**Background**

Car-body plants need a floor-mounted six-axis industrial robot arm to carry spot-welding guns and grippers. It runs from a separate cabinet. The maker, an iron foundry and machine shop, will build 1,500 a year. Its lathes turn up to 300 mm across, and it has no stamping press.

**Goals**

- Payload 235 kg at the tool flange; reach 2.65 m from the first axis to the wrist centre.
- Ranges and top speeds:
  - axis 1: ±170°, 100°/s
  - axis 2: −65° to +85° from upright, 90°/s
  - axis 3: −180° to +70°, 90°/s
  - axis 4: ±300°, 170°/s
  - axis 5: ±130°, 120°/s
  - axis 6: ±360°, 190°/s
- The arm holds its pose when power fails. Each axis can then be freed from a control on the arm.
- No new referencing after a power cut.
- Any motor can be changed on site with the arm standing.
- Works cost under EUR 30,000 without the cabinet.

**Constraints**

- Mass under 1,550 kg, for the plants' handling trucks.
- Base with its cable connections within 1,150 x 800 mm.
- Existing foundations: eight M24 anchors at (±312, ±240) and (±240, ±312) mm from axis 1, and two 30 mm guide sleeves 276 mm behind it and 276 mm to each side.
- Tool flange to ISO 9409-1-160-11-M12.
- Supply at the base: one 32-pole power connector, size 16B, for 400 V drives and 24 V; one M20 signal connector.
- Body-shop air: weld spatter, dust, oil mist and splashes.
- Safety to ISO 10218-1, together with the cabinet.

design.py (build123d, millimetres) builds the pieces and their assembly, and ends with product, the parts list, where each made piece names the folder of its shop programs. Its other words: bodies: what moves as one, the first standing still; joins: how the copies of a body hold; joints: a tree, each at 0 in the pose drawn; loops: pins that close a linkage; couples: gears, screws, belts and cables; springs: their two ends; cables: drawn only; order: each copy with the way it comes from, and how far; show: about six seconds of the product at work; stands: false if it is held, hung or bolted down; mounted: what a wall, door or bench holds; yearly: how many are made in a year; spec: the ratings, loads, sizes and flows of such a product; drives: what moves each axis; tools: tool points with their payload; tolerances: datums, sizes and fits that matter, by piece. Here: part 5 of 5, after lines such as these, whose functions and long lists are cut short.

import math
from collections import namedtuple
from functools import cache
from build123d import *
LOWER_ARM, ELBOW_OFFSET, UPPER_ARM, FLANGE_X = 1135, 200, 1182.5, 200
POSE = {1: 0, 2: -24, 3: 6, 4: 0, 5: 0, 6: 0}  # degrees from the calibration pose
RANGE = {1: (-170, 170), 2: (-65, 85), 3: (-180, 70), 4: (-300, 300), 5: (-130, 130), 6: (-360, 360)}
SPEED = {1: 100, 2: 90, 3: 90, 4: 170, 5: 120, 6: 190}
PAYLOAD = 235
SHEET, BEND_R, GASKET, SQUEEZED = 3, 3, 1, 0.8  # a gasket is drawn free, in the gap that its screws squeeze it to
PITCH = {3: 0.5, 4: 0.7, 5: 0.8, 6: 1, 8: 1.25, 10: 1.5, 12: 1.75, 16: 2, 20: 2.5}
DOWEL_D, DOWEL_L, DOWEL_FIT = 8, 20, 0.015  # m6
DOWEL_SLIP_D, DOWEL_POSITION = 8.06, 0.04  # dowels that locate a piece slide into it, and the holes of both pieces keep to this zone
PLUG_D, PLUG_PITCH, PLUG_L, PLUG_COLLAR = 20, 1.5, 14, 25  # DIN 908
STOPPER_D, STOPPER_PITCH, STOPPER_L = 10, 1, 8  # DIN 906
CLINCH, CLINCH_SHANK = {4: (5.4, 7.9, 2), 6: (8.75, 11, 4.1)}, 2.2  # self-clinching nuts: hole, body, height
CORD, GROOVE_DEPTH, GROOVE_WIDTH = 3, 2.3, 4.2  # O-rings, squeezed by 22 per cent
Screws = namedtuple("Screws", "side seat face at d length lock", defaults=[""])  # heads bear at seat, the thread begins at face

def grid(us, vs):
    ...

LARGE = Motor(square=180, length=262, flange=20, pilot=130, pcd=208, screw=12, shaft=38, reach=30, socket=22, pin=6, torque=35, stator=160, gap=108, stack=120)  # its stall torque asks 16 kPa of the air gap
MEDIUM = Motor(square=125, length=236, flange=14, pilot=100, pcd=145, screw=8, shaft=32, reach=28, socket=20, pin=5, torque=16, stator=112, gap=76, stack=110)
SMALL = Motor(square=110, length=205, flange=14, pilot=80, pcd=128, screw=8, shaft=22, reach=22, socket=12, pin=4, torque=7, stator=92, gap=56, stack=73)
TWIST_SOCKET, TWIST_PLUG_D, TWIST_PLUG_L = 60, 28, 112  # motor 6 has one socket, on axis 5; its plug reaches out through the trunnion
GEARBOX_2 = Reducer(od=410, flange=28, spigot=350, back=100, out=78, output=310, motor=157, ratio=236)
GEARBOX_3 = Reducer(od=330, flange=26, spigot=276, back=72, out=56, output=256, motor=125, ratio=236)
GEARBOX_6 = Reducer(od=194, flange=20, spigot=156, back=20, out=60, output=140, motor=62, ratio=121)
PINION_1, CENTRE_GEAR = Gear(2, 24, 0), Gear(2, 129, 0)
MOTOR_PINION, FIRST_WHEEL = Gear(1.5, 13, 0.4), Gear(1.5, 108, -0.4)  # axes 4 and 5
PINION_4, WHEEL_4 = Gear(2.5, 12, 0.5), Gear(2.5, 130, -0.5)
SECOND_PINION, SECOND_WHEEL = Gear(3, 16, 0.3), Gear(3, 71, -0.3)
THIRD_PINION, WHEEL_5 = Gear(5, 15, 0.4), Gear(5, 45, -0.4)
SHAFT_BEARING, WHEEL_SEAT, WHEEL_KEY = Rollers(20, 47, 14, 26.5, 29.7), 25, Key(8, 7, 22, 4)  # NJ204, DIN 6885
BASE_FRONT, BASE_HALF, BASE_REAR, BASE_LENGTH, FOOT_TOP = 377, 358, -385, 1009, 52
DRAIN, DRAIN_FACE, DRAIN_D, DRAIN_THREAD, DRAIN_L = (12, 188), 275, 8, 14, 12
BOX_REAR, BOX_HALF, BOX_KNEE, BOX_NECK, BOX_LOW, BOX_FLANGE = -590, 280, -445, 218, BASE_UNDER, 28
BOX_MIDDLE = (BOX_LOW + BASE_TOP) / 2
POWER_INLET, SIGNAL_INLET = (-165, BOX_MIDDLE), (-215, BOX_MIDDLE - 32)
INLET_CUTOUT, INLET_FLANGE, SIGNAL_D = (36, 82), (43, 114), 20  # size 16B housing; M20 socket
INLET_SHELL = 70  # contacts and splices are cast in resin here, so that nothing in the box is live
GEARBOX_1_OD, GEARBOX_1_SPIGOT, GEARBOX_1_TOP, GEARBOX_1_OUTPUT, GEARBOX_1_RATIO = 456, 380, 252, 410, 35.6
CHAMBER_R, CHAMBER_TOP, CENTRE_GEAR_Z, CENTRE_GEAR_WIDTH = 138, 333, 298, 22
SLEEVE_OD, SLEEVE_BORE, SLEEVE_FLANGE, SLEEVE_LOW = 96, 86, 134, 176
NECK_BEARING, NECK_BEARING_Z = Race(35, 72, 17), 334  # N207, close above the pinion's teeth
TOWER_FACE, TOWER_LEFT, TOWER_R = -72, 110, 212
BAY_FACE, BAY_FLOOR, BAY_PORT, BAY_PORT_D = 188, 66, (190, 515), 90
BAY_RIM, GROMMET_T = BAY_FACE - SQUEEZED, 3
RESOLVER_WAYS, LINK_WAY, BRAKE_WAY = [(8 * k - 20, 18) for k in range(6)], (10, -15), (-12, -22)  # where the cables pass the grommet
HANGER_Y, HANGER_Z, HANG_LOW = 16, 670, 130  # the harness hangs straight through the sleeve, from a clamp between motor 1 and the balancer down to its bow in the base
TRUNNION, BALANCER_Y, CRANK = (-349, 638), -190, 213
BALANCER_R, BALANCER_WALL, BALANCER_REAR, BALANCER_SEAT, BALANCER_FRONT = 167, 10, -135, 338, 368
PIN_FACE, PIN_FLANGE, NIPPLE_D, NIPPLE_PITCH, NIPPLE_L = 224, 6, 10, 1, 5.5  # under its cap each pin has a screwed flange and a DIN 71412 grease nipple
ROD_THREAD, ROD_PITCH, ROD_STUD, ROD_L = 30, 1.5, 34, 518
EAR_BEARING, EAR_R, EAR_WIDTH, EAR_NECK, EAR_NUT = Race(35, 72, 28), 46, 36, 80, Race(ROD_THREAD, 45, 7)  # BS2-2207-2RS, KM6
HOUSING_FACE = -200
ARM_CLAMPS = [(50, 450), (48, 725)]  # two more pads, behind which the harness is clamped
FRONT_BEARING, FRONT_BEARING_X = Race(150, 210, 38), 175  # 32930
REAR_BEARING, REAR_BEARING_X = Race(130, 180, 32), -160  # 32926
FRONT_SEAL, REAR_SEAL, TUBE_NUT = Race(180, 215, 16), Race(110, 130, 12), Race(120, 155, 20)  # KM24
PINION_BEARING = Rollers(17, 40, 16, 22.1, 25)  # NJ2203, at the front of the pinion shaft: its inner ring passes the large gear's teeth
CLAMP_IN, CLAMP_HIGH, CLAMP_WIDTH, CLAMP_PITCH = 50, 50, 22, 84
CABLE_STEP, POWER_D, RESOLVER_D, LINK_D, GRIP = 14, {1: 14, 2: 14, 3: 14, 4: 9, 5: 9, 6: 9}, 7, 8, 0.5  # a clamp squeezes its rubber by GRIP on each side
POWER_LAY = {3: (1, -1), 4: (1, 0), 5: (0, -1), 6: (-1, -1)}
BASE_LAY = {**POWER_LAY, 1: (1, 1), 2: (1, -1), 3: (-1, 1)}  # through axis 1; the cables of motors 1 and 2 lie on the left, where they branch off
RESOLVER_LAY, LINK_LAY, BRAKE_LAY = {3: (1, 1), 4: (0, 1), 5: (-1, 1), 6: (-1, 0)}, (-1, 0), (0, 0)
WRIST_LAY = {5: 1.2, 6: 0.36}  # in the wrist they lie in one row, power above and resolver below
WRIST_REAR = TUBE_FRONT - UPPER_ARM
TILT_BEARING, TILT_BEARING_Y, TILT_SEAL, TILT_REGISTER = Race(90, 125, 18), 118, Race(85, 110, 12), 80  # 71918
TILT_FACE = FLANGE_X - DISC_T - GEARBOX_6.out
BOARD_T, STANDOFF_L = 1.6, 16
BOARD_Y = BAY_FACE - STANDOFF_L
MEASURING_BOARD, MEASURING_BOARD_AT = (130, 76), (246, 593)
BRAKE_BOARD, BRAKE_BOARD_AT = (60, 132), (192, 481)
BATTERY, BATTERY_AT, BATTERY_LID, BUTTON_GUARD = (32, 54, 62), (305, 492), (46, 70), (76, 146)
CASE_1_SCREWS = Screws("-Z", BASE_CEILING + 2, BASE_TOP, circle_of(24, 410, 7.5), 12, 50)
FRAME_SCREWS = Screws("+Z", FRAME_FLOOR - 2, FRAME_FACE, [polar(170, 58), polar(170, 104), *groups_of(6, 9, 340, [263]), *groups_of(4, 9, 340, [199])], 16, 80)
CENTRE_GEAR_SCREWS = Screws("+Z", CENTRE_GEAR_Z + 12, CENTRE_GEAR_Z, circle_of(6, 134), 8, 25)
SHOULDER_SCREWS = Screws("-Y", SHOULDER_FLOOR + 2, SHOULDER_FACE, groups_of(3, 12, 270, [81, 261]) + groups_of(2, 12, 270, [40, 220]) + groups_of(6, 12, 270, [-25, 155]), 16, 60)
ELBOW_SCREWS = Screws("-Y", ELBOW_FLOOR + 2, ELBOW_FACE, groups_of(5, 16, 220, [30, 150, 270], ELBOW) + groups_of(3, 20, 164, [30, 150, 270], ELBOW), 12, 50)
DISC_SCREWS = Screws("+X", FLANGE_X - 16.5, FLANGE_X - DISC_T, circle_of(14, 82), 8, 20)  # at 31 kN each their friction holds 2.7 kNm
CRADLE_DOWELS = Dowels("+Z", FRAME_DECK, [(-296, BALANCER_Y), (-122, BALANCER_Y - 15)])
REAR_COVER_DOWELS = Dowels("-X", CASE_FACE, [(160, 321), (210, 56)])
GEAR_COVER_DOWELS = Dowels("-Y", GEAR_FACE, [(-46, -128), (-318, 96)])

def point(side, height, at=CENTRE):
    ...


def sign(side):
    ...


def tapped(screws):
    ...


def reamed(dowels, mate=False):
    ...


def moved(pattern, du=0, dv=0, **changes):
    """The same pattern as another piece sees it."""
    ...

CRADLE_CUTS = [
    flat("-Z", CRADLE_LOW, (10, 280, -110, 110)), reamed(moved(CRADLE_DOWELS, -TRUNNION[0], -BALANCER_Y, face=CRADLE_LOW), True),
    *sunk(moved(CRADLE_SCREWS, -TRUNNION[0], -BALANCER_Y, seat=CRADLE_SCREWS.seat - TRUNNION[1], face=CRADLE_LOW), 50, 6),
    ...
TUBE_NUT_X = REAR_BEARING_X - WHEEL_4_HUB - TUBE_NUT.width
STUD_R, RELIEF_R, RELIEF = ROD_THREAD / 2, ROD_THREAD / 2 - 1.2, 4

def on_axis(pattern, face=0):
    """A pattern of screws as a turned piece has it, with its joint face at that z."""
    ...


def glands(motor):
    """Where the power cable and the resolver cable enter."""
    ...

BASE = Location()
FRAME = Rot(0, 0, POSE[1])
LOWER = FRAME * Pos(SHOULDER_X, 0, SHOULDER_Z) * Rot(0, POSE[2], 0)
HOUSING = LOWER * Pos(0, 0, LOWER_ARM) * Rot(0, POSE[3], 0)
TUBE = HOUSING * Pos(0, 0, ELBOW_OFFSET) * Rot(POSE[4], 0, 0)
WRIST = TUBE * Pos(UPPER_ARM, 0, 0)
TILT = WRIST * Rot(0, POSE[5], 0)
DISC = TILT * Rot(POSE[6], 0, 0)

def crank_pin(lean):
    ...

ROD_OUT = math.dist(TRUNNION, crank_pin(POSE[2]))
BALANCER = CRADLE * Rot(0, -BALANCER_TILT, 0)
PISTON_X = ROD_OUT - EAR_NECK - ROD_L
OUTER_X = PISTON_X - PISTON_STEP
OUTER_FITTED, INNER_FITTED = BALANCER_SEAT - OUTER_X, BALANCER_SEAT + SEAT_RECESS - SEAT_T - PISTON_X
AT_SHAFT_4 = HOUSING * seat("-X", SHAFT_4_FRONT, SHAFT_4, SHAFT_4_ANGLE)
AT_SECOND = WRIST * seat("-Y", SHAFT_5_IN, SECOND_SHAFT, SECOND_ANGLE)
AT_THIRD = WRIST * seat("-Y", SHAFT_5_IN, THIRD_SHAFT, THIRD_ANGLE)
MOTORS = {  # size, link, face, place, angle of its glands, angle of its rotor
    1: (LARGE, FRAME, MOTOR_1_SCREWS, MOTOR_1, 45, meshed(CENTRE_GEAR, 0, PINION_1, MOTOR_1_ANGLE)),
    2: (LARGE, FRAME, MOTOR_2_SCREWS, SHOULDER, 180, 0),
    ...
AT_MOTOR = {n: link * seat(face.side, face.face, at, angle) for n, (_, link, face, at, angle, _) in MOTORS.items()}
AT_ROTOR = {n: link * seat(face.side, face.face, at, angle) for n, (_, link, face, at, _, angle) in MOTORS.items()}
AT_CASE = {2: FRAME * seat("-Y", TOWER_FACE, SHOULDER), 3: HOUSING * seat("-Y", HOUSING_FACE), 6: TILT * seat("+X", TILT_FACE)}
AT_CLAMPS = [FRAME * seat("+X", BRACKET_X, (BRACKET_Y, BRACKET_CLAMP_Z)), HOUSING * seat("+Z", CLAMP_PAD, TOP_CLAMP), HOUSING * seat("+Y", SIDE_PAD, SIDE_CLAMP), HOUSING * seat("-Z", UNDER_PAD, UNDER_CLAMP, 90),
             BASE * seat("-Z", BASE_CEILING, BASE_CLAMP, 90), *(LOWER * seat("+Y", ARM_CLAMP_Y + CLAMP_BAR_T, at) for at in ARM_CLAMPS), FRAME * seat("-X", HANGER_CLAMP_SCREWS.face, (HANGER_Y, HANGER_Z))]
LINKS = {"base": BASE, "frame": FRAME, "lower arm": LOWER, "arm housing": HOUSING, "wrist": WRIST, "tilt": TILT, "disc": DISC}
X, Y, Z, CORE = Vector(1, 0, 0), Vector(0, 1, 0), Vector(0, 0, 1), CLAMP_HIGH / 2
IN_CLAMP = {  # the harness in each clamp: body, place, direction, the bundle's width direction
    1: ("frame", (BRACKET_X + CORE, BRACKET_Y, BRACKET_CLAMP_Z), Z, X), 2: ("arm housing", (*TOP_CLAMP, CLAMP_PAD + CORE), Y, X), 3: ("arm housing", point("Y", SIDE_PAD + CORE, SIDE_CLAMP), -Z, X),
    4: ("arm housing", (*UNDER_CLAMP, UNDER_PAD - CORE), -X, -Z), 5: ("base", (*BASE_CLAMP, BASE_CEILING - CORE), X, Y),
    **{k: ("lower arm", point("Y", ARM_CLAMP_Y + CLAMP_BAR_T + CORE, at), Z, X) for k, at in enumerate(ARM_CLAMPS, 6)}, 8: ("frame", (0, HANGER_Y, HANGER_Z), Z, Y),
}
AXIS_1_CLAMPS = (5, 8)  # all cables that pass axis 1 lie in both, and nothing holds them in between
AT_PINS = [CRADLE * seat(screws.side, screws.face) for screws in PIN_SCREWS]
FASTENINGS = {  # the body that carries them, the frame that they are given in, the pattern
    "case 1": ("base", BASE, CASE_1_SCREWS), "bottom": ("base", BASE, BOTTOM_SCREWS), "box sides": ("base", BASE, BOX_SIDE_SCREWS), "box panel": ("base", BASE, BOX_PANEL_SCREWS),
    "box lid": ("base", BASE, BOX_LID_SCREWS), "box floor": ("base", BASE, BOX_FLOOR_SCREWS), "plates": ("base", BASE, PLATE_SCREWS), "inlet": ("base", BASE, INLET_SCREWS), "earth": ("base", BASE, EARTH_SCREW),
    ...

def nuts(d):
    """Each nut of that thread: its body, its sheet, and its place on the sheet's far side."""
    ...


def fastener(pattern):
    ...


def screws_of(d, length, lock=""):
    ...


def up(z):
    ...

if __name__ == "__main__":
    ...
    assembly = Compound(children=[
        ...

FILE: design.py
        *screws_of(12, 50),  # Screw M12x50
        *screws_of(12, 75),  # Screw M12x75
        *screws_of(16, 45),  # Screw M16x45
        *screws_of(16, 60),  # Screw M16x60
        *screws_of(16, 80),  # Screw M16x80
        *screws_of(16, 120),  # Screw M16x120
    ])

# ---------------------------------------------------------------- harness


def world(link, local=(0, 0, 0)):
    return [round(v, 3) for v in (link * Pos(Vector(local))).position]


def heading(link, local):
    return [round(v, 6) for v in (link * Pos(Vector(local).normalized())).position - link.position]


def lay(way, across=0, above=0):
    """One cable's points along a way of (body, place, direction, the bundle's width direction)."""
    points = []
    for body, place, direction, *side in way:
        along, place = Vector(direction).normalized(), Vector(place)
        if side:
            upward = along.cross(Vector(side[0])).normalized()
            place += (upward.cross(along) * across + upward * above) * CABLE_STEP
        points.append([body, world(LINKS[body], place), heading(LINKS[body], along)])
    return points


def carrier_of(n):
    return next(name for name, link in LINKS.items() if link is MOTORS[n][1])


def into_motor(n, gland):
    if n == 6:  # three quarters of a turn under the cover wind up and unwind with axis 5
        y = TWIST_SOCKET + TWIST_PLUG_L - (6, 15)[gland]
        return lay([("wrist", (-10, y, -66), X), ("tilt", (66, y, 12), Z), ("tilt", (30, y, 56), -X), ("tilt", (0, y, TWIST_PLUG_D / 2 + 1), -Z)])
    return [[carrier_of(n), world(AT_MOTOR[n], glands(MOTORS[n][0])[gland]), heading(AT_MOTOR[n], -X)]]


BOW_R, ARCH_R, ARCH_Z = 75, 44, HANGER_Z + CLAMP_WIDTH / 2  # the harness's bow under the sleeve, and its arch over the hanger
THROUGH_BASE = [("base", (-335, -45, 92), (1, 0.6, 0.25), Y), IN_CLAMP[5], ("base", (-150, 0, 100), (1, 0, -1.6), Y), ("base", (-BOW_R, 0, HANG_LOW - BOW_R), X, Y), ("base", (0, 0, HANG_LOW), Z, Y),
                IN_CLAMP[8], ("frame", (0, HANGER_Y, ARCH_Z), Z, Y)]
OVER_THE_HANGER = [("frame", (ARCH_R, HANGER_Y - 6, ARCH_Z + ARCH_R), (1, -0.15, 0), Y), ("frame", (2 * ARCH_R, HANGER_Y - 12, ARCH_Z), -Z, Y), ("frame", (82, -8, 530), -Z, Y)]  # these bends never move
INTO_TOWER = {3: [("frame", (34, -10, 735), (1, -0.25, 0)), ("frame", (82, -23, ARCH_Z), -Z), ("frame", (66, -38, 475), -Z), ("frame", (125, -26, 416), X)],  # the thick cable takes wider bends
              **dict.fromkeys((4, 5, 6), [*OVER_THE_HANGER, ("frame", (132, -12, 462), (1, -0.35, -0.3), Y)])}

UP_THE_ARM = [
    ("frame", (175, -85, 450), -Y, X), ("frame", (128, -190, 425), (-0.45, -1, 0), X), IN_CLAMP[1], ("frame", (165, -322, 585), (1, -0.3, 0.8), X),
    ("frame", (282, -334, 640), (0.35, 0, 1), X), ("lower arm", (0, -305, 0), (0.4, 0.2, 1), X), ("lower arm", (35, -275, 160), (0.15, 0, 1), X), IN_CLAMP[6], IN_CLAMP[7],
    ("lower arm", (12, -332, 965), (-0.05, -0.05, 1), X), ("lower arm", (0, -410, LOWER_ARM), (0.15, -0.6, 1), X),
    ("arm housing", (105, -426, 125), (0.8, 0.45, 0.85), X), ("arm housing", (185, -280, 230), (0.2, 1, 0.7), X), IN_CLAMP[2], IN_CLAMP[3]]  # this bow passes outside the lower arm over all of axis 3's range
TO_THE_TUBE = [("arm housing", (60, 215, 20), (-1, 0.2, -0.5), (0.45, 0, -0.9)), ("arm housing", (-80, 205, 1), (-1, -0.2, 0), -Z), IN_CLAMP[4],
               ("arm housing", (-385, 90, 95), (0, -0.7, 0.7), (0, -0.7, -0.7)), ("arm housing", (-290, 0, ELBOW_OFFSET), X, -Y)]
TO_THE_WRIST = [("wrist", (WRIST_REAR - 20, 0, 0), X, Y), ("wrist", (WRIST_REAR + 4, 0, 0), X, Y), ("wrist", (-450, 70, 0), Y, -X), ("wrist", (-448, 115, 0), Y, -X), ("wrist", (-405, 155, 0), X, Y)]
INLET_WAYS = dict(zip([*MOTORS, "brakes", "earth"], grid((POWER_INLET[0] + 8, POWER_INLET[0] - 8), [POWER_INLET[1] + 16 * (1.5 - k) for k in range(4)])))
RESOLVER_SOCKETS = [(-40 + 16 * k, -22) for k in range(6)]  # on the measuring board
LINK_SOCKET, BATTERY_SOCKET, BRAKE_SOCKET = (-40, 22), (40, 22), (-14, 0)


def socket(at, board_at):
    return (board_at[0] + at[0], BOARD_Y - BOARD_T, board_at[1] + at[1])


def in_grommet(at):
    return (BAY_PORT[0] + at[0], BAY_FLOOR + GROMMET_T / 2, BAY_PORT[1] + at[1])


def at_inlet(way):
    return "base", (BOX_REAR - SHEET + INLET_SHELL, *INLET_WAYS[way]), X


def from_inlet(n):
    return lay([at_inlet(n), *THROUGH_BASE], *BASE_LAY[n])


def from_board(n):
    return lay([("frame", socket(RESOLVER_SOCKETS[n - 1], MEASURING_BOARD_AT), -Y), ("frame", in_grommet(RESOLVER_WAYS[n - 1]), -Y)])


def cable(d, *parts, finish="black rubber"):
    return {"d": d, "finish": finish, "through": [p for part in parts for p in part]}


def arm_cables(n, ends):
    """The power cable and the resolver cable of an upper arm motor."""
    way = UP_THE_ARM + TO_THE_TUBE * (n in WRIST_LAY)
    return [cable(POWER_D[n], from_inlet(n), lay(INTO_TOWER[n] + way, *POWER_LAY[n]), ends[0], into_motor(n, 0)),
            cable(RESOLVER_D, from_board(n), lay(way, *RESOLVER_LAY[n]), ends[1], into_motor(n, 1))]


def battery_lead(way):
    """Its loop lets the plug follow the pack 100 mm out of the window."""
    (x, z), foot = BATTERY_AT, BAY_FACE + SHEET - BATTERY[2]
    return lay([("frame", (x + 2 * way, foot + 6, z), -Y), ("frame", (x - 45, 88, z + 2 * way), -X), ("frame", (x - 80 + 2 * way, 100, z + 70), Z), ("frame", (x - 50, 115, z + 125 - 2 * way), X),
                ("frame", Vector(socket(BATTERY_SOCKET, MEASURING_BOARD_AT)) + X * way, Y)])


CABLES = [
    cable(POWER_D[1], from_inlet(1), lay([("frame", (-14, 85, 738), Y), ("frame", (-12, 160, 740), (0.2, 1, 0)), ("frame", (7, 206, 692), -Z)]), into_motor(1, 1)),
    cable(RESOLVER_D, from_board(1), lay([("frame", (95, 25, 520), -X), ("frame", (40, 110, 540), (-0.2, 1, 0.2)), ("frame", (0, 215, 600), (-0.5, 0.3, 1))]), into_motor(1, 0)),
    cable(POWER_D[2], from_inlet(2), lay([("frame", (32, 73, 728), (0.4, 1, 0)), ("frame", (72, 185, 728), (0.5, 1, 0.1))]), into_motor(2, 0)),
    cable(RESOLVER_D, from_board(2), lay([("frame", (95, 18, 530), -X), ("frame", (66, 120, 590), (0.1, 0.8, 1))]), into_motor(2, 1)),
    *arm_cables(3, [lay([("arm housing", (178, 145, 70), -Z)]), lay([("arm housing", (184, 168, 80), -Z)])]),
    *arm_cables(4, [lay([("arm housing", (172, 190, 110), (-0.2, 0.6, -1)), ("arm housing", (125, 255, 22), (-1, 0.5, 0))]), lay([("arm housing", (158, 195, 120), (-0.2, 0.5, -1)), ("arm housing", (120, 240, 30), (-1, 0.4, 0))])]),
    *arm_cables(5, [lay(TO_THE_WRIST, 0, way * WRIST_LAY[5]) + lay([("wrist", (-250, 140, way * -62), (1, -0.15, 0)), ("wrist", (-212, 128, way * -32), (0, -0.1, way))]) for way in (1, -1)]),
    *arm_cables(6, [lay(TO_THE_WRIST, 0, way * WRIST_LAY[6]) for way in (1, -1)]),
    cable(LINK_D, lay([("base", (BOX_REAR - SHEET + 16, *SIGNAL_INLET), X)]), lay(THROUGH_BASE + OVER_THE_HANGER, *LINK_LAY), lay([("frame", (135, -12, 486), (1, 0.3, 0)), ("frame", in_grommet(LINK_WAY), Y), ("frame", socket(LINK_SOCKET, MEASURING_BOARD_AT), Y)])),
    cable(LINK_D, lay([at_inlet("brakes"), *THROUGH_BASE, *OVER_THE_HANGER], *BRAKE_LAY), lay([("frame", (130, 2, 486), (1, 0.3, 0)), ("frame", in_grommet(BRAKE_WAY), Y), ("frame", socket(BRAKE_SOCKET, BRAKE_BOARD_AT), Y)])),
    cable(2, battery_lead(-1), finish="red plastic"), cable(2, battery_lead(1), finish="black plastic"),
    cable(5, lay([at_inlet("earth"), ("base", (BASE_REAR - 30, -168, 167), X), ("base", (BASE_REAR - 4, -168, BOX_MIDDLE + 24), -Z)]), finish="green plastic"),
]

# ---------------------------------------------------------------- pieces

WHITE, IRON, ALUMINIUM, GEAR_STEEL, ALLOY = "#e9e9e6 paint", "ductile iron", "aluminium A356", "case-hardening steel 16MnCr5", "alloy steel 42CrMo4"


def made(material, finish, *names, **more):
    return {name: {"folder": name.lower().replace(" ", "_"), "material": material, "finish": finish, **more} for name in names}


def bought(what, grams, finish="steel", material="steel", **more):
    return {"bought": what, "grams": grams, "finish": finish, "material": material, **more}


def thread(male, d, pitch, start, end):
    return {"male": male, "d": d, "pitch": pitch, "from": list(start), "to": list(end)}


def threads(screws):
    cut = tapped(screws)
    return [thread(False, cut.d, cut.pitch, point(cut.side, cut.top, at), point(cut.side, cut.floor, at)) for at in cut.at]


def rubber(what, grams):
    return bought(what, grams, "black rubber", "rubber FKM")


def o_ring_for(spigot):
    return rubber(f"O-ring {spigot - 5} x {CORD} FKM", round(spigot / 25))


def motor_pieces(name, motor, rating, kg):
    what = f"AC servo motor {motor.square} frame, 400 V, stall torque {motor.torque} Nm at {rating}, with 24 V spring brake, resolver and PTC"
    parts = {"housing": (0.24, WHITE), "stator": (0.4, "copper"), "rotor": (0.22, "steel"), "brake": (0.13, "blackened steel"), "resolver": (0.01, "brass")}
    return {**{f"{name} motor {part}": bought(what, round(1000 * kg * share), finish) for part, (share, finish) in parts.items()},
            f"{name} pilot O-ring": o_ring_for(motor.pilot), f"{name} cross pin": bought(f"spring pin ISO 8752 {motor.pin} x {motor.shaft - 2}", round(motor.pin ** 2 * motor.shaft / 280, 1), "blackened steel")}


def reducer_pieces(n, size, torque, kg, screws):
    what = f"cycloidal reducer {size.ratio}:1, {torque} Nm, with main bearings and output seal"
    return {f"Gearbox {n} case": bought(what, 300 * kg, "blackened steel" if n == 6 else WHITE), f"Gearbox {n} carrier": bought(what, 690 * kg, "blackened steel", threads=threads(on_axis(screws, size.out))),
            f"Gearbox {n} input": bought(what, 4 * kg), f"Gearbox {n} O-ring": o_ring_for(size.spigot)}


def bearing_pieces(name, what, size, grams, inner=0.6):
    return {f"{name} bearing {ring}": bought(f"{what}, {size.bore} x {size.od} x {size.width}", round(grams * share)) for ring, share in (("inner", inner), ("outer", 1 - inner))}


GEARBOX_1 = f"hollow cycloidal reducer {GEARBOX_1_RATIO}:1, 4900 Nm, with main bearings, a seal at each end and a drain port"
PIECES = {
    **made(IRON, WHITE, "Base", "Frame", "Cradle", "Balancer housing", "Balancer cover", "Lower arm", "Arm housing", "Wrist housing", "Tilt housing"),
    **made(IRON, WHITE, "Arm tube", threads=[thread(True, TUBE_NUT.bore, 2, X * (TUBE_NUT_X - 3), X * (TUBE_NUT_X + TUBE_NUT.width))]),
    **made(ALUMINIUM, WHITE, "Rear cover", "Wrist gear cover", "Wrist cable cover", "Cable mouth"),
    **made(IRON, "grey paint", "Link ear", threads=[thread(False, ROD_THREAD, ROD_PITCH, X * -EAR_NECK, X * (ROD_STUD + 2 - EAR_NECK))]),
    **made(ALLOY, "chrome", "Balancer rod", threads=[thread(True, ROD_THREAD, ROD_PITCH, Z * (ROD_L + RELIEF), Z * (ROD_L + ROD_STUD))]),
    **made(ALLOY, "steel", "Trunnion pin", "Ear shaft", "Piston"), **made(ALLOY, "blackened steel", "Tool disc"),
    **made(ALLOY, "zinc steel", "Stop pin"), **made("mild steel S235", "zinc steel", "Clamp bar"),
    **made("aluminium 6061-T6", WHITE, "Rod guide", "Balancer cap"), **made("aluminium 6061-T6", "aluminium", "Cable sleeve"), **made("steel C45", "steel", "Cable trunnion", "Spring seat", "Bearing spacer"),
    **made(GEAR_STEEL, "steel", "Axis 1 pinion", "Centre gear", "Axis 4 pinion", "Primary gear", "Axis 4 pinion shaft", "Axis 4 gear", "Axis 5 pinion", "Second pinion shaft", "Secondary gear", "Third pinion shaft", "Axis 5 gear"),
    **made("steel DC01", WHITE, "Bottom plate", "Box side", "Box panel", "Box lid", "Box floor", "Blank plate", "Connector plate", "Board cover", "Button guard", "Battery lid"),
    **made("steel DC01", "zinc steel", "Cable bracket", "Harness hanger", "Cable clamp"),
    **made("rubber NBR", "black rubber", "Rear gasket", "Gear cover gasket", "Cable cover gasket", "Board cover gasket", "Button membrane", "Bay grommet", "Tube grommet", "Base cable block", "Arm cable block", "Damper", "Wrist damper"),
    **made("FR4", "green", "Measuring board", "Brake release board"),
    **motor_pieces("Main", LARGE, "20 A, peak 88 Nm, 5.5 kW at 3000 rpm, top speed 4000 rpm", 30), **motor_pieces("Wrist", MEDIUM, "8 A, peak 32 Nm, 3.4 kW at 2600 rpm, top speed 3000 rpm", 13), **motor_pieces("Twist", SMALL, "5 A, peak 18 Nm, 2.2 kW at 4000 rpm, top speed 4500 rpm", 8),
    "Gearbox 1 case": bought(GEARBOX_1, 42000, WHITE, threads=threads(CASE_1_SCREWS)), "Gearbox 1 carrier": bought(GEARBOX_1, 62000, "blackened steel", threads=threads(FRAME_SCREWS)),
    "Gearbox 1 input": bought(GEARBOX_1, 1700, threads=threads(CENTRE_GEAR_SCREWS)), "Gearbox 1 O-ring": o_ring_for(GEARBOX_1_OUTPUT), "Case O-ring": o_ring_for(GEARBOX_1_SPIGOT),
    **reducer_pieces(2, GEARBOX_2, 7000, 102, SHOULDER_SCREWS), **reducer_pieces(3, GEARBOX_3, 4900, 57, moved(ELBOW_SCREWS, 0, -LOWER_ARM)), **reducer_pieces(6, GEARBOX_6, 1000, 13, DISC_SCREWS),
    **bearing_pieces("Front", "taper roller bearing 32930", FRONT_BEARING, 3900), **bearing_pieces("Rear", "taper roller bearing 32926", REAR_BEARING, 2400),
    **bearing_pieces("Tilt", "greased and sealed angular contact ball bearing 71918-2RZ", TILT_BEARING, 560), **bearing_pieces("Shaft", "cylindrical roller bearing NJ204 C3", SHAFT_BEARING, 115, inner=0.25),
    **bearing_pieces("Ear", "sealed spherical roller bearing BS2-2207-2RS", EAR_BEARING, 520), **bearing_pieces("Neck", "cylindrical roller bearing N207 C4", NECK_BEARING, 300),
    **bearing_pieces("Pinion", "cylindrical roller bearing NJ2203 C3", PINION_BEARING, 95, inner=0.22),
    "Needle bearing": bought("needle roller bearing NK 15/16 without inner ring, 15 x 23 x 16", 22),
    "Front shaft seal": rubber("rotary shaft seal 180 x 215 x 16 FKM", 210), "Rear shaft seal": rubber("rotary shaft seal 110 x 130 x 12 FKM", 70),
    "Tilt shaft seal": rubber("rotary shaft seal 85 x 110 x 12 FKM", 65), "Rod seal": rubber("rod seal 60 x 75 x 8 FKM", 15), "Plug seal": rubber("rotary shaft seal 28 x 42 x 7 FKM", 10),
    "Rod bush": bought("bronze bush ISO 4379 60 x 70 x 40", 360, "bronze", "bronze"), "Trunnion bush": bought("wrapped bronze bush with grease pockets ISO 3547 50 x 55 x 25", 85, "bronze", "bronze"),
    "Grease nipple": bought("grease nipple DIN 71412 A M10x1", 6, "zinc steel", threads=[thread(True, NIPPLE_D, NIPPLE_PITCH, Z * 0, Z * -NIPPLE_L)]),
    "Drain valve": bought("oil drain valve with hose coupling, M14x1.5 taper, with sealant", 40, "zinc steel", threads=[thread(True, DRAIN_THREAD, PLUG_PITCH, Z * 0, Z * -DRAIN_L)]),
    "Vent plug": bought("membrane vent plug M20x1.5, IP67", 10, "grey plastic", "PA6", threads=[thread(True, SIGNAL_D, 1.5, Z * 0, Z * -10)]),
    "Trunnion cap": bought("sealing end cap 90 x 8", 60, WHITE, "rubber NBR"),
    **made("spring steel", "blackened steel", "Outer spring", "Inner spring"),
    "Lock nut M30": bought("lock nut KM6 M30x1.5", 43, threads=[thread(False, ROD_THREAD, ROD_PITCH, Z * 0, Z * EAR_NUT.width)]),
    "Lock nut M120": bought("lock nut KM24 M120x2", 1080, threads=[thread(False, TUBE_NUT.bore, 2, Z * 0, Z * TUBE_NUT.width)]),
    "Tube key": bought("parallel key DIN 6885 A 20 x 12 x 50", 86), "Gear key": bought("parallel key DIN 6885 A 8 x 7 x 22", 9),
    "Secondary gear key": bought("parallel key DIN 6885 A 8 x 7 x 16", 6), "Dowel": bought(f"hardened dowel pin {DOWEL_D} m6 x {DOWEL_L}, steel, ISO 8734", 7.9, "ground steel", "hardened steel, 60 HRC"), "Retaining screw": {"bought": "ISO4026 M10x20"},
    "Oil plug": bought("screw plug DIN908 M20x1.5 with captive seal", 42, "zinc steel", threads=[thread(True, PLUG_D, PLUG_PITCH, Z * 0, Z * -PLUG_L)]),
    "Taper plug": bought("taper screw plug DIN906 M10x1, with sealant", 3, "zinc steel", threads=[thread(True, STOPPER_D, STOPPER_PITCH, Z * 0, Z * -STOPPER_L)]),
    **{f"Clinch nut M{d}": bought(f"self-clinching nut M{d} for {SHEET} mm sheet", d * d / 15, "zinc steel", threads=[thread(False, d, PITCH[d], Z * -CLINCH_SHANK, Z * high)]) for d, (_, _, high) in CLINCH.items()},
    "Damper sleeve": bought("steel spacer sleeve 8.2 x 10 x 8", 1.6, "zinc steel"), "Wrist damper sleeve": bought("steel spacer sleeve 6.2 x 8 x 8", 1.3, "zinc steel"),
    "Tilt shim": bought("shim ring DIN 988 90 x 110 x 1", 24), "Sleeve O-ring": o_ring_for(SLEEVE_OD),
    "Power connector": bought("heavy-duty panel connector, size 16B, 32 poles and earth, 500 V 16 A, IP67, with potted back shell", 480, "grey paint", "aluminium"),
    "Signal connector": bought("circular panel connector M20, 8 poles, 60 V 5 A, IP67, potted", 45, "nickel", "brass", threads=[thread(True, SIGNAL_D, 1.5, Z * 0, Z * -16)]),
    "Connector nut": bought("panel nut M20x1.5", 6, "nickel", "brass", threads=[thread(False, SIGNAL_D, 1.5, Z * 0, Z * 4)]),
    "Earth terminal": bought("ring terminal M6, 6 mm2", 4, "tin", "copper"),
    "Twist motor plug": bought("keyed push-pull hybrid plug with long shank and angled outlet, 16 poles, 500 V 15 A", 190, "nickel", "brass"),
    "Battery pack": bought("lithium primary battery pack 3.6 V with protection diode, PTC and keyed socket", 130, "black plastic", "ABS"),
    "Brake button": bought("tactile switch 12 x 12 with round cap, 24 V 50 mA, normally open", 4, "black plastic", "PA6"),
    "Standoff": bought("hexagon standoff M3 x 16, tapped through", 3, "brass", "brass", threads=[thread(False, 3, PITCH[3], Z * 0, Z * STANDOFF_L)]),
    **{fastener(p): {"bought": f"ISO4762 M{p.d}x{p.length}" + " 12.9" * (p.d >= 8)} for _, _, p in FASTENINGS.values() if isinstance(p, Screws)},
}


def dowel_holes(*cuts):
    """What the drawing of a piece asks of its reamed holes."""
    return {"features": [{"at": list(point(cut.side, (cut.top + cut.floor) / 2, at)), "d": cut.d, "size": "H7", "position": DOWEL_POSITION} for cut in cuts for at in cut.at]}


TOLERANCES = {
    "Arm housing": dowel_holes(reamed(REAR_COVER_DOWELS)), "Rear cover": dowel_holes(reamed(REAR_COVER_DOWELS, True)),
    "Wrist housing": dowel_holes(reamed(GEAR_COVER_DOWELS)), "Wrist gear cover": dowel_holes(reamed(GEAR_COVER_DOWELS, True)),
    "Frame": dowel_holes(reamed(CRADLE_DOWELS)), "Cradle": dowel_holes(CRADLE_CUTS[1]),
}

# ---------------------------------------------------------------- bodies, joins and joints


def ones(*names):
    return [f"{name}-1" for name in names]


def copies(name, *numbers):
    return [f"{name}-{k}" for k in numbers]


def fixed(key):
    """The copies of one fastening."""
    name, keys = fastener(FASTENINGS[key][2]), list(FASTENINGS)
    before = sum(len(FASTENINGS[k][2].at) for k in keys[:keys.index(key)] if fastener(FASTENINGS[k][2]) == name)
    return copies(name, *range(before + 1, before + 1 + len(FASTENINGS[key][2].at)))


def of_motor(n, part):
    name, k = ("Main", n) if n < 4 else ("Wrist", n - 3) if n < 6 else ("Twist", 1)
    return f"{name} {part}-{k}"


def motor_case(n):
    return [of_motor(n, part) for part in ("motor housing", "motor stator", "motor brake", "motor resolver", "pilot O-ring")]


PINION = {n: f"Axis {n} pinion-1" if n in (1, 4, 5) else f"Gearbox {n} input-1" for n in MOTORS}
BODIES = {
    "base": ["Base-1"],
    "frame": [*ones("Frame", "Gearbox 1 carrier", "Gearbox 1 O-ring", "Cable sleeve", "Stop pin", "Retaining screw", "Cable bracket", "Cable clamp", "Bay grommet", "Board cover gasket", "Board cover", "Button guard", "Battery lid", "Battery pack",
                    "Button membrane", "Vent plug", "Measuring board", "Brake release board", "Neck bearing outer", "Gearbox 2 case", "Gearbox 2 O-ring", "Cradle"), *copies("Brake button", *range(1, 7)), *copies("Standoff", *range(1, 11)),
              "Connector nut-2", "Harness hanger-1", "Cable clamp-8", *copies("Sleeve O-ring", 1, 2), *copies("Trunnion pin", 1, 2), *copies("Grease nipple", 1, 2), *copies("Trunnion cap", 1, 2), *motor_case(1), *motor_case(2)],
    "lower arm": [*ones("Lower arm", "Gearbox 2 carrier", "Gearbox 3 carrier", "Ear shaft", "Ear bearing inner", "Lock nut M30"), *copies("Damper", 1, 2, 3, 4), *copies("Damper sleeve", 1, 2, 3, 4),
                  *copies("Cable clamp", 6, 7), *copies("Clamp bar", 1, 2)],
    "arm housing": [*ones("Arm housing", "Gearbox 3 case", "Gearbox 3 O-ring", "Rear gasket", "Rear cover", "Cable mouth", "Rear shaft seal", "Front shaft seal", "Front bearing outer", "Rear bearing outer", "Needle bearing"),
                    *copies("Cable clamp", 2, 3, 4), *ones("Pinion bearing outer", "Shaft bearing outer"), *motor_case(3), *motor_case(4)],
    "wrist": [*ones("Arm tube", "Front bearing inner", "Rear bearing inner", "Bearing spacer", "Tube grommet", "Axis 4 gear", "Tube key", "Lock nut M120", "Wrist housing", "Gear cover gasket", "Wrist gear cover", "Cable cover gasket", "Wrist cable cover"),
              *copies("Wrist damper", 1, 2), *copies("Wrist damper sleeve", 1, 2, 3, 4), *copies("Shaft bearing outer", 2, 3, 4, 5), *copies("Tilt bearing outer", 1, 2), *copies("Tilt shaft seal", 1, 2), *motor_case(5)],
    "tilt": [*ones("Tilt housing", "Axis 5 gear", "Cable trunnion", "Plug seal", "Tilt shim", "Twist motor plug", "Gearbox 6 case", "Gearbox 6 O-ring"), *copies("Tilt bearing inner", 1, 2), *motor_case(6)],
    "disc": ones("Tool disc", "Gearbox 6 carrier"),
    "balancer": [*ones("Balancer housing", "Balancer cover", "Balancer cap", "Rod guide", "Rod seal", "Spring seat"), *copies("Rod bush", 1, 2), *copies("Trunnion bush", 1, 2),
                 *ones("Outer spring", "Inner spring")],  # the springs are not rigid with it: they shorten as the rod comes out
    "rod": ones("Balancer rod", "Piston", "Link ear", "Ear bearing outer"),
    "centre gear": ones("Centre gear", "Gearbox 1 input"),
    "shaft 4": ones("Axis 4 pinion shaft", "Primary gear", "Gear key", "Pinion bearing inner", "Shaft bearing inner"),
    "second shaft": ["Second pinion shaft-1", "Primary gear-2", "Gear key-2", *copies("Shaft bearing inner", 2, 3)],
    "third shaft": [*ones("Third pinion shaft", "Secondary gear", "Secondary gear key"), *copies("Shaft bearing inner", 4, 5)],
    **{f"rotor {n}": [of_motor(n, "motor rotor"), PINION[n], of_motor(n, "cross pin")] for n in MOTORS},
}
BODIES["rotor 1"].append("Neck bearing inner-1")
BLOCKS = {k: f"Base cable block-{AXIS_1_CLAMPS.index(k) + 1}" if k in AXIS_1_CLAMPS else f"Arm cable block-{k - (k > 5)}" for k in IN_CLAMP}
for k, (body, *_) in IN_CLAMP.items():
    BODIES[body].append(BLOCKS[k])
for key, (body, _, _) in FASTENINGS.items():
    BODIES[body] += fixed(key)
CLINCHED = {f"Clinch nut M{d}-{k}": nut for d in CLINCH for k, nut in enumerate(nuts(d), 1)}
for name, (body, _, _) in CLINCHED.items():
    BODIES[body].append(name)

SHAFT_SEATS = [ones("Axis 4 pinion shaft", "Rear cover"), *grid(ones("Second pinion shaft", "Third pinion shaft"), ones("Wrist housing", "Wrist gear cover"))]
DOWEL_HOSTS = {"frame dowel": "Gearbox 1 carrier", "cradle dowels": "Frame", "shoulder dowel": "Gearbox 2 carrier", "elbow dowel": "Gearbox 3 carrier",
               "rear cover dowels": "Arm housing", "wrist dowel": "Arm tube", "gear cover dowels": "Wrist housing", "disc dowel": "Gearbox 6 carrier", "wheel 5 dowels": "Tilt housing"}
PRESSED = [
    *((dowel, f"{host}-1") for key, host in DOWEL_HOSTS.items() for dowel in fixed(key)),
    *((piece, of_motor(n, "motor rotor")) for n in MOTORS for piece in (PINION[n], of_motor(n, "cross pin"))),  # a pinion is chilled and shrunk in, to spare the motor's bearings
    *((f"Shaft bearing {ring}-{k}", host) for k, hosts in enumerate(SHAFT_SEATS, 1) for ring, host in zip(("inner", "outer"), hosts)),
    ones("Pinion bearing inner", "Axis 4 pinion shaft"), ones("Pinion bearing outer", "Arm housing"),
    *((f"{piece}-{k}", f"{host}-1") for k in (1, 2) for piece, host in (("Trunnion bush", "Balancer housing"), ("Trunnion cap", "Cradle"), ("Rod bush", "Rod guide"), ("Tilt shaft seal", "Wrist housing"))),
    ones("Axis 4 gear", "Arm tube"),  # shrunk on at 150 C
    ones("Neck bearing inner", "Axis 1 pinion"), ones("Neck bearing outer", "Frame"), ones("Needle bearing", "Rear cover"),
    ones("Rod seal", "Rod guide"), ones("Ear shaft", "Lower arm"), ones("Ear bearing outer", "Link ear"), ones("Ear bearing inner", "Ear shaft"), ones("Rear bearing inner", "Arm tube"),
    ones("Front bearing inner", "Arm tube"), ones("Front bearing outer", "Arm housing"), ones("Rear bearing outer", "Arm housing"), ones("Front shaft seal", "Arm housing"), ones("Rear shaft seal", "Rear cover"),
    ones("Primary gear", "Axis 4 pinion shaft"), ("Primary gear-2", "Second pinion shaft-1"),
    ones("Secondary gear", "Third pinion shaft"),  # shrunk on at 150 C, with the shaft chilled in dry ice
    ones("Tilt bearing inner", "Axis 5 gear"), ("Tilt bearing inner-2", "Cable trunnion-1"), ones("Plug seal", "Cable trunnion"), ones("Bay grommet", "Frame"),
    *((name, sheet) for name, (_, sheet, _) in CLINCHED.items()),  # the sheet flows into each nut's knurl and undercut
]


def hinge(name, on, moves, link, axis, **more):
    return {"name": name, "type": "hinge", "on": on, "moves": moves, "at": world(link), "axis": heading(link, axis), **more}


def main_axis(n, on, moves, link, axis):
    return hinge(f"axis {n}", on, moves, link, axis, range=[end - POSE[n] for end in RANGE[n]])


STROKE = [math.dist(TRUNNION, crank_pin(lean)) - ROD_OUT for lean in (0, RANGE[2][1])]
JOINTS = [
    main_axis(1, "base", "frame", FRAME * up(GEARBOX_1_TOP), Z), main_axis(2, "frame", "lower arm", LOWER * Pos(0, TOWER_FACE), Y), main_axis(3, "lower arm", "arm housing", HOUSING * Pos(0, HOUSING_FACE), Y),
    main_axis(4, "arm housing", "wrist", TUBE, X), main_axis(5, "wrist", "tilt", TILT, Y), main_axis(6, "tilt", "disc", DISC * Pos(TILT_FACE, 0), X),
    hinge("balancer swing", "frame", "balancer", BALANCER, Y),
    {"name": "balancer stroke", "type": "slide", "on": "balancer", "moves": "rod", "at": world(BALANCER, X * BALANCER_FRONT), "axis": heading(BALANCER, X), "range": STROKE},
    hinge("centre gear", "frame", "centre gear", FRAME * up(CENTRE_GEAR_Z), Z), hinge("shaft 4", "arm housing", "shaft 4", AT_SHAFT_4, -Z),
    hinge("second shaft", "wrist", "second shaft", AT_SECOND, -Z), hinge("third shaft", "wrist", "third shaft", AT_THIRD, -Z),
    *(hinge(f"rotor {n}", carrier_of(n), f"rotor {n}", AT_MOTOR[n], -Z if n == 6 else Z) for n in MOTORS),
]


def reduced(follows, n, ratio, part):
    return {"follows": follows, "drive": f"axis {n}", "ratio": ratio, "between": ones(f"Gearbox {n} input", f"Gearbox {n} {part}"), "unit": True}


def geared(follows, drive, pinion, wheel, *between):
    return {"follows": follows, "drive": drive, "ratio": -wheel.teeth / pinion.teeth, "between": list(between)}


COUPLES = [
    reduced("centre gear", 1, GEARBOX_1_RATIO - 1, "carrier"), geared("rotor 1", "centre gear", PINION_1, CENTRE_GEAR, PINION[1], "Centre gear-1"),
    reduced("rotor 2", 2, GEARBOX_2.ratio, "carrier"), reduced("rotor 3", 3, -GEARBOX_3.ratio, "carrier"), reduced("rotor 6", 6, GEARBOX_6.ratio, "carrier"),
    geared("shaft 4", "axis 4", PINION_4, WHEEL_4, "Axis 4 pinion shaft-1", "Axis 4 gear-1"), geared("rotor 4", "shaft 4", MOTOR_PINION, FIRST_WHEEL, PINION[4], "Primary gear-1"),
    geared("third shaft", "axis 5", THIRD_PINION, WHEEL_5, "Third pinion shaft-1", "Axis 5 gear-1"), geared("second shaft", "third shaft", SECOND_PINION, SECOND_WHEEL, "Second pinion shaft-1", "Secondary gear-1"),
    geared("rotor 5", "second shaft", MOTOR_PINION, FIRST_WHEEL, PINION[5], "Primary gear-2"),
]
FIRST_RATIO = FIRST_WHEEL.teeth / MOTOR_PINION.teeth
GEARING = {  # ratio, efficiency, the gearing's own rating in Nm
    1: ((GEARBOX_1_RATIO - 1) * CENTRE_GEAR.teeth / PINION_1.teeth, 0.8, 4900), 2: (GEARBOX_2.ratio, 0.85, 7000), 3: (GEARBOX_3.ratio, 0.85, 4900),
    4: (FIRST_RATIO * WHEEL_4.teeth / PINION_4.teeth, 0.95, 1324), 5: (FIRST_RATIO * SECOND_WHEEL.teeth / SECOND_PINION.teeth * WHEEL_5.teeth / THIRD_PINION.teeth, 0.93, 1324), 6: (GEARBOX_6.ratio, 0.8, 1000),
}
RATED = {n: round(min(MOTORS[n][0].torque * ratio * efficiency, most)) for n, (ratio, efficiency, most) in GEARING.items()}

# ---------------------------------------------------------------- order of assembly


def put(names, link=None, way=Z, travel=0):
    names = [names] if isinstance(names, str) else names
    return {"put": names, "from": heading(link, way), "travel": travel} if link else {"put": names}


def thread_in(names, link, *moves):
    """Several straight moves, given from the piece's place outward."""
    return {"put": names, "path": [[round(v * Vector(move).length, 3) for v in heading(link, move)] for move in moves]}


def fasten(*keys, travel=0):
    return [put(fixed(key), link, point(pattern.side, sign(pattern.side)), travel or getattr(pattern, "length", PLUG_L) + 2) for key in keys for _, link, pattern in [FASTENINGS[key]]]


def unit(name, steps, link, way, travel):
    """Built aside, then put in as one."""
    return [{"group": name, "steps": steps}, put(f"@{name}", link, way, travel)]


def with_nuts(sheet):
    return [put(sheet), *(put(name, place, Z, 6) for name, (_, host, place) in CLINCHED.items() if host == sheet)]


def rings(name, k=1):
    return [f"{name} bearing inner-{k}", f"{name} bearing outer-{k}"]


def inner_rings(shaft, first, second):
    """They are pressed onto their shaft on the bench, and slide into the outer rings without force."""
    return [put(first, shaft, -Z, 20), put(second, shaft, Z, 20)]


def fit_motor(n):
    pinion = unit("pinion 1", [put(PINION[n]), put("Neck bearing inner-1", AT_MOTOR[n], Z, 80)], AT_MOTOR[n], -Z, 40) if n == 1 else [put(PINION[n], AT_MOTOR[n], -Z, 40)]
    steps = [put([*motor_case(n)[:4], of_motor(n, "motor rotor")]), put(motor_case(n)[4], AT_MOTOR[n], -Z, 40), *pinion, put(of_motor(n, "cross pin"), AT_ROTOR[n], X, 50)]
    return [*unit(f"motor {n}", steps, AT_MOTOR[n], Z, 320), *fasten(f"motor {n}")]

def fit_reducer(n, dowel):
    """Its dowel is pressed in on the bench, with the carrier backed from behind."""
    steps = [put(ones(f"Gearbox {n} carrier", f"Gearbox {n} case")), *fasten(dowel), put(f"Gearbox {n} O-ring-1", AT_CASE[n], -Z, 130)]
    return [*unit(f"gearbox {n}", steps, AT_CASE[n], Z, 200), *fasten(f"case {n}")]


def fit_clamp(k):
    return [*unit(f"clamp {k}", [put(f"Cable clamp-{k}"), put(BLOCKS[k], AT_CLAMPS[k - 1], -Z, 60)], AT_CLAMPS[k - 1], Z, 20), *fasten(f"clamp {k}", travel=14 if k == 1 else 70)]


def fit_arm_clamp(k):
    """Screwed to its bar on the bench, drawn up through the shoulder's recess, and screwed fast from outside."""
    x, z = ARM_CLAMPS[k - 6]
    return [{"group": f"arm clamp {k}", "steps": [put(f"Clamp bar-{k - 5}"), *fit_clamp(k)]}, thread_in([f"@arm clamp {k}"], LOWER, Y * 85, X * (35 - x), Z * -z, Y * -160), *fasten(f"bar {k}")]


BOARD_STEPS = [
    put("Brake release board-1"), put(copies("Brake button", *range(1, 7)), FRAME, Y, 20), put(copies("Standoff", *range(1, 7)), FRAME, Y, 20), put(fixed("boards")[:6], FRAME, -Y, 12),
    *unit("board cover", with_nuts("Board cover-1"), FRAME, Y, 30), put("Vent plug-1", FRAME, Y, 20), put("Connector nut-2", FRAME, -Y, 20),
    put("Button membrane-1", FRAME, Y, 20), put("Button guard-1", FRAME, Y, 20), *fasten("guard"), put(copies("Standoff", 7, 8, 9, 10), FRAME, -Y, 20), *fasten("posts"),
    put("Measuring board-1", FRAME, -Y, 20), put(fixed("boards")[6:], FRAME, -Y, 12),
]
BALANCER_STEPS = [
    put("Balancer housing-1"), put("Trunnion bush-1", BALANCER, -Y, 30), put("Trunnion bush-2", BALANCER, Y, 30),
    *unit("rod guide", [put("Rod guide-1"), put("Rod bush-1", BALANCER, -X, 60), put("Rod bush-2", BALANCER, X, 60), put("Rod seal-1", BALANCER, X, 20)], BALANCER, X, 130), *fasten("rod guide"),
    put("Spring seat-1", BALANCER, -X, 500), put(ones("Outer spring", "Inner spring"), BALANCER, -X, 500),
    *unit("piston rod", [put("Balancer rod-1"), put("Piston-1", BALANCER, X, 580)], BALANCER, -X, 620),
    put("Balancer cover-1", BALANCER, -X, 30), *fasten("end cover"),
    *unit("link ear", [put("Link ear-1"), put(rings("Ear"), BALANCER, Y, 40)], BALANCER, X, 40), put("Balancer cap-1", BALANCER, -X, 20), *fasten("end cap"),
]
UPPER_ARM_STEPS = [
    put("Arm housing-1"), *fasten("stoppers 4", "rear cover dowels"), put(rings("Front"), HOUSING, X, 80), put("Front shaft seal-1", HOUSING, X, 30), put("Arm tube-1", HOUSING, X, 540),
    put("Bearing spacer-1", HOUSING, -X, 190), put(rings("Rear"), HOUSING, -X, 170),
    put("Pinion bearing outer-1", HOUSING, -X, 130), put("Tube key-1", TUBE, Y, 20), put("Axis 4 gear-1", HOUSING, -X, 140), put("Lock nut M120-1", HOUSING, -X, 80),
    *unit("shaft 4", [put("Axis 4 pinion shaft-1"), put("Gear key-1", AT_SHAFT_4, X, 20), put("Primary gear-1", AT_SHAFT_4, Z, 50), *inner_rings(AT_SHAFT_4, *ones("Pinion bearing inner", "Shaft bearing inner"))], HOUSING, -X, 140),
    *fit_reducer(3, "elbow dowel"), *fasten("plugs 3"), *fit_motor(3), *fit_motor(4), put("Rear gasket-1", HOUSING, -X, 90),
    *unit("rear cover", [put("Rear cover-1"), put(ones("Needle bearing", "Shaft bearing outer"), HOUSING, X, 50)], HOUSING, -X, 90), *fasten("rear cover"),
    put("Rear shaft seal-1", HOUSING, -X, 30), put("Cable mouth-1", HOUSING, -X, 20), *fasten("mouth", "plugs 4", "wrist dowel"), put("Tube grommet-1", TUBE, X, 30),
]
TILT_STEPS = [put("Tilt housing-1"), *fasten("stoppers 6"), *fit_reducer(6, "disc dowel"), *fit_motor(6), put("Tool disc-1", TILT, X, 30), *fasten("disc", "plugs 6")]
WRIST_STEPS = [
    put("Wrist housing-1"), *fasten("stoppers 5", "gear cover dowels"), put(copies("Wrist damper", 1, 2), WRIST, X, 40), put(copies("Wrist damper sleeve", 1, 2, 3, 4), WRIST, X, 40), *fasten("wrist dampers"),
    put("Tilt shaft seal-1", WRIST, -Y, 70), put("Tilt shaft seal-2", WRIST, Y, 60), put(copies("Shaft bearing outer", 2, 4), WRIST, -Y, 50),
    *unit("tilt housing", TILT_STEPS, WRIST, X, 320), *fasten("wheel 5 dowels", travel=90), *unit("axis 5 gear", [put("Axis 5 gear-1"), put(rings("Tilt", 1), WRIST, Y, 50)], WRIST, -Y, 90), *fasten("wheel 5"),
    *unit("cable trunnion", [put("Cable trunnion-1"), put("Plug seal-1", WRIST, -Y, 20), put("Tilt shim-1", WRIST, -Y, 50), put(rings("Tilt", 2), WRIST, -Y, 50)], WRIST, Y, 70), *fasten("trunnion"), put("Twist motor plug-1", WRIST, Y, 110),
    *unit("second shaft", [put("Second pinion shaft-1"), put("Gear key-2", AT_SECOND, X, 20), put("Primary gear-2", AT_SECOND, -Z, 50), *inner_rings(AT_SECOND, *copies("Shaft bearing inner", 2, 3))], WRIST, -Y, 70),
    *unit("third shaft", [put("Third pinion shaft-1"), put("Secondary gear key-1", AT_THIRD, X, 30), put("Secondary gear-1", AT_THIRD, Z, 50), *inner_rings(AT_THIRD, *copies("Shaft bearing inner", 4, 5))], WRIST, -Y, 90),
    *fit_motor(5), put("Gear cover gasket-1", WRIST, -Y, 60), *unit("gear cover", [put("Wrist gear cover-1"), put(copies("Shaft bearing outer", 3, 5), WRIST, Y, 50)], WRIST, -Y, 60), *fasten("gear cover", "plugs 5", "blanking"),
]
# What the steps can't say: screws, lock nuts and the rod's thread get locking fluid, the joint faces of the frame, the axis 5 gear and the cable trunnion get retaining compound, and the seams of the box get sealer
# A press holds the greased springs while the balancer is closed and hung in, and the link ear is screwed on, not pushed
# The harness is pulled in before clamps, grommets and covers are fastened; the battery is plugged in outside its window, and the six gear rooms are filled with oil last
ORDER = [
    put("Base-1"), put("Drain valve-1", BASE, Y, 60), *unit("gearbox 1", [put(ones("Gearbox 1 case", "Gearbox 1 carrier", "Gearbox 1 input")), put(copies("Case O-ring", 1, 2), BASE, -Z, 40)], BASE, Z, 100),
    *fasten("case 1", "frame dowel"), put("Gearbox 1 O-ring-1", BASE, Z, 50),
    put("Centre gear-1", BASE, Z, 40), *fasten("centre gear"), *unit("frame", [put("Frame-1"), put("Neck bearing outer-1", FRAME, Z, 100), put("Stop pin-1", BASE, -Z, 170), put("Retaining screw-1", FRAME, X, 40)], BASE, Z, 120),
    put(fixed("frame")[:2], FRAME, Z, 720), put(fixed("frame")[2:], FRAME, Z, 82), *fasten("tower", travel=330), *fasten("cradle dowels"),
    *unit("cable sleeve", [put("Cable sleeve-1"), put(copies("Sleeve O-ring", 1, 2), BASE, -Z, 180)], BASE, Z, 260), *fasten("sleeve"), *fit_reducer(2, "shoulder dowel"), *fasten("plugs 1", "filler 1", "plugs 2", travel=130), *fit_motor(1), *fit_motor(2),
    *unit("harness hanger", [*with_nuts("Harness hanger-1"), *fit_clamp(8)], FRAME, (-1, -0.8, 0), 300), *fasten("hanger"),
    *unit("lower arm", [put("Lower arm-1"), put(copies("Damper", 1, 2, 3, 4), LOWER, Y, 60), put(copies("Damper sleeve", 1, 2, 3, 4), LOWER, Y, 60), *fasten("shoulder dampers", "elbow dampers")], LOWER, -Y, 80), *fasten("shoulder"),
    put("Cradle-1", FRAME, Z, 30), *fasten("cradle", travel=340), *unit("balancer", BALANCER_STEPS, BALANCER, (-1, 0, 1), 420),
    *(step for k, place in enumerate(AT_PINS, 1) for step in (put(f"Trunnion pin-{k}", place, Z, 100), *fasten(f"pin {k}", travel=40), put(f"Grease nipple-{k}", place, Z, 30), put(f"Trunnion cap-{k}", place, Z, 20))),
    put("Ear shaft-1", LOWER, -Y, 130), thread_in(["Lock nut M30-1"], FRAME, Y * 20, Z * -90, Y * -320),
    *unit("upper arm", UPPER_ARM_STEPS, LOWER, Y, 100), *fasten("elbow"), *unit("wrist", WRIST_STEPS, WRIST, X, 40), thread_in(fixed("wrist")[:6], TUBE, X * -48, Z * 250), thread_in(fixed("wrist")[6:], TUBE, X * -48, Z * -250),
    put("Cable cover gasket-1", WRIST, Y, 30), put("Wrist cable cover-1", WRIST, Y, 40), *fasten("cable cover"),
    *unit("cable bracket", with_nuts("Cable bracket-1"), FRAME, -Y, 120), *fasten("bracket", travel=60), *(step for k in range(1, 6) for step in fit_clamp(k)), *fit_arm_clamp(7), *fit_arm_clamp(6),
    put("Bay grommet-1", FRAME, Y, 20), put("Board cover gasket-1", FRAME, Y, 20), *unit("boards", BOARD_STEPS, FRAME, Y, 40), *fasten("bay"), put("Battery pack-1", FRAME, Y, 80), put("Battery lid-1", FRAME, Y, 20), *fasten("battery"),
    put("Earth terminal-1", BASE, -X, 20), *fasten("earth"), *(step for k in (1, 2) for step in unit(f"box side {k}", with_nuts(f"Box side-{k}"), BASE, -X, 30)), *fasten("box sides"),
    *unit("box panel", with_nuts("Box panel-1"), BASE, -X, 50), *fasten("box panel"), put(copies("Blank plate", 1, 2), BASE, -X, 20),
    *unit("connector plate", [*with_nuts("Connector plate-1"), put(ones("Power connector", "Signal connector"), BASE, -X, 30), *fasten("inlet"), put("Connector nut-1", BASE, X, 20)], BASE, -X, 30), *fasten("plates"),
    put("Box floor-1", BASE, -X, 240), *fasten("box floor"), put("Box lid-1", BASE, -X, 300), *fasten("box lid"), put("Bottom plate-1", BASE, -Z, 30), *fasten("bottom"),
]

product = {
    "name": "Six-axis industrial robot arm, 235 kg, 2.65 m",
    "yearly": 1500,
    "pieces": PIECES,
    "bodies": BODIES,
    "joins": [[*pair, "press"] for pair in PRESSED] + [[button, "Brake release board-1", "solder"] for button in copies("Brake button", *range(1, 7))]
    + [[block, f"Cable clamp-{k}", "clamp"] for k, block in BLOCKS.items()] + [[*ones("Twist motor plug", "Twist motor housing"), "snap"]],
    "joints": JOINTS,
    "loops": [{"between": ["rod", "lower arm"], "at": world(BALANCER, X * ROD_OUT), "axis": heading(BALANCER, Y)}],
    "couples": COUPLES,
    "springs": [{"copy": f"{name} spring-1", "from": ["rod", world(BALANCER, X * start)], "to": ["balancer", world(BALANCER, X * (start + length))]} for name, start, length in (("Outer", OUTER_X, OUTER_FITTED), ("Inner", PISTON_X, INNER_FITTED))],
    # With the rated load axis 2 carries up to 13 kNm. In any pose the balancer leaves the drive 6.25 kNm at most, or 6.9 with the load's centre 300 mm off the flange.
    "drives": [{"joint": f"axis {n}", "by": [of_motor(n, "motor stator"), of_motor(n, "motor rotor")], "rated": RATED[n], "peak": round((2 if n in (4, 5) else 2.5) * RATED[n]), "speed": SPEED[n], "brake": True} for n in MOTORS],
    "tools": [{"on": "Tool disc-1", "at": world(DISC, X * FLANGE_X), "payload_kg": PAYLOAD}],
    # Rails, all from the cabinet, which also holds their fuses, the six drives, the contactors and the two-channel stop circuit:
    #   0 to 400 V three-phase, one drive a motor, by the power connector: motors 1 to 3, 20 A, on two poles and two cores of 2.5 mm2 a phase, 10 A on each.
    #     Their drives give the 50 A peak for one second in ten at most, and keep the r.m.s. current to 20 A; one such peak warms a contact or a core by under 2 K.
    #     Motors 4 and 5, 8 A (16 A peak), and motor 6, 5 A (13 A peak), 1 mm2. Earth goes to each motor and to its own screw on the base.
    #   24 V 6 A release line, which opens all brakes. A stop takes it away, and the springs close them.
    #   24 V 6 A for the six buttons, on a pole of its own. No stop cuts it; it is live only while the cabinet's key switch stands at brake release.
    #     In a power cut the release battery's plug takes the place of the cabinet's, and feeds only this pole and its 0 V, through the battery's own 7.5 A fuse.
    #     Both lines and their 0 V go to the brake release board. Six cores of that cable come back to the connector's back shell, and are spliced to the motors' cables.
    #     The six PTC sensors are spliced in series there too. That makes 27 + 3 + 2 poles.
    #   24 V 0.3 A and the serial link, by the signal connector to the measuring board, which excites and reads each resolver through a cable of its own.
    #   3.6 V from the battery to the measuring board, which goes on reading the resolvers in pulses and counts their turns without power.
    "cables": CABLES,  # one line is one sheathed cable of several cores, made for 360 degrees of twist a metre, with a plug at each end; between the clamps they share a braided sleeve
    "order": ORDER,
    "tolerances": TOLERANCES,
    "show": [
        {"move": {"axis 1": -45, "axis 2": 62, "axis 3": -5, "axis 5": 50}, "seconds": 1.5},
        {"move": {"axis 1": 0, "axis 2": 15, "axis 3": -30, "axis 5": 20, "axis 6": 180}, "seconds": 1.5},
        {"move": {"axis 1": 60, "axis 2": 45, "axis 3": -25, "axis 4": 150, "axis 5": -85, "axis 6": 0}, "seconds": 1.7},
        {"move": {f"axis {n}": 0 for n in MOTORS}, "seconds": 1.6},
    ],
    "stands": False,
    "mounted": ["Base-1"],
    "spec": {"grams": 1275000, "mates": [["Tool disc-1", "PCD 160"]], "loads": [{"on": "Tool disc-1", "newtons": round(PAYLOAD * 9.81), "way": [0, 0, -1]}]},
}
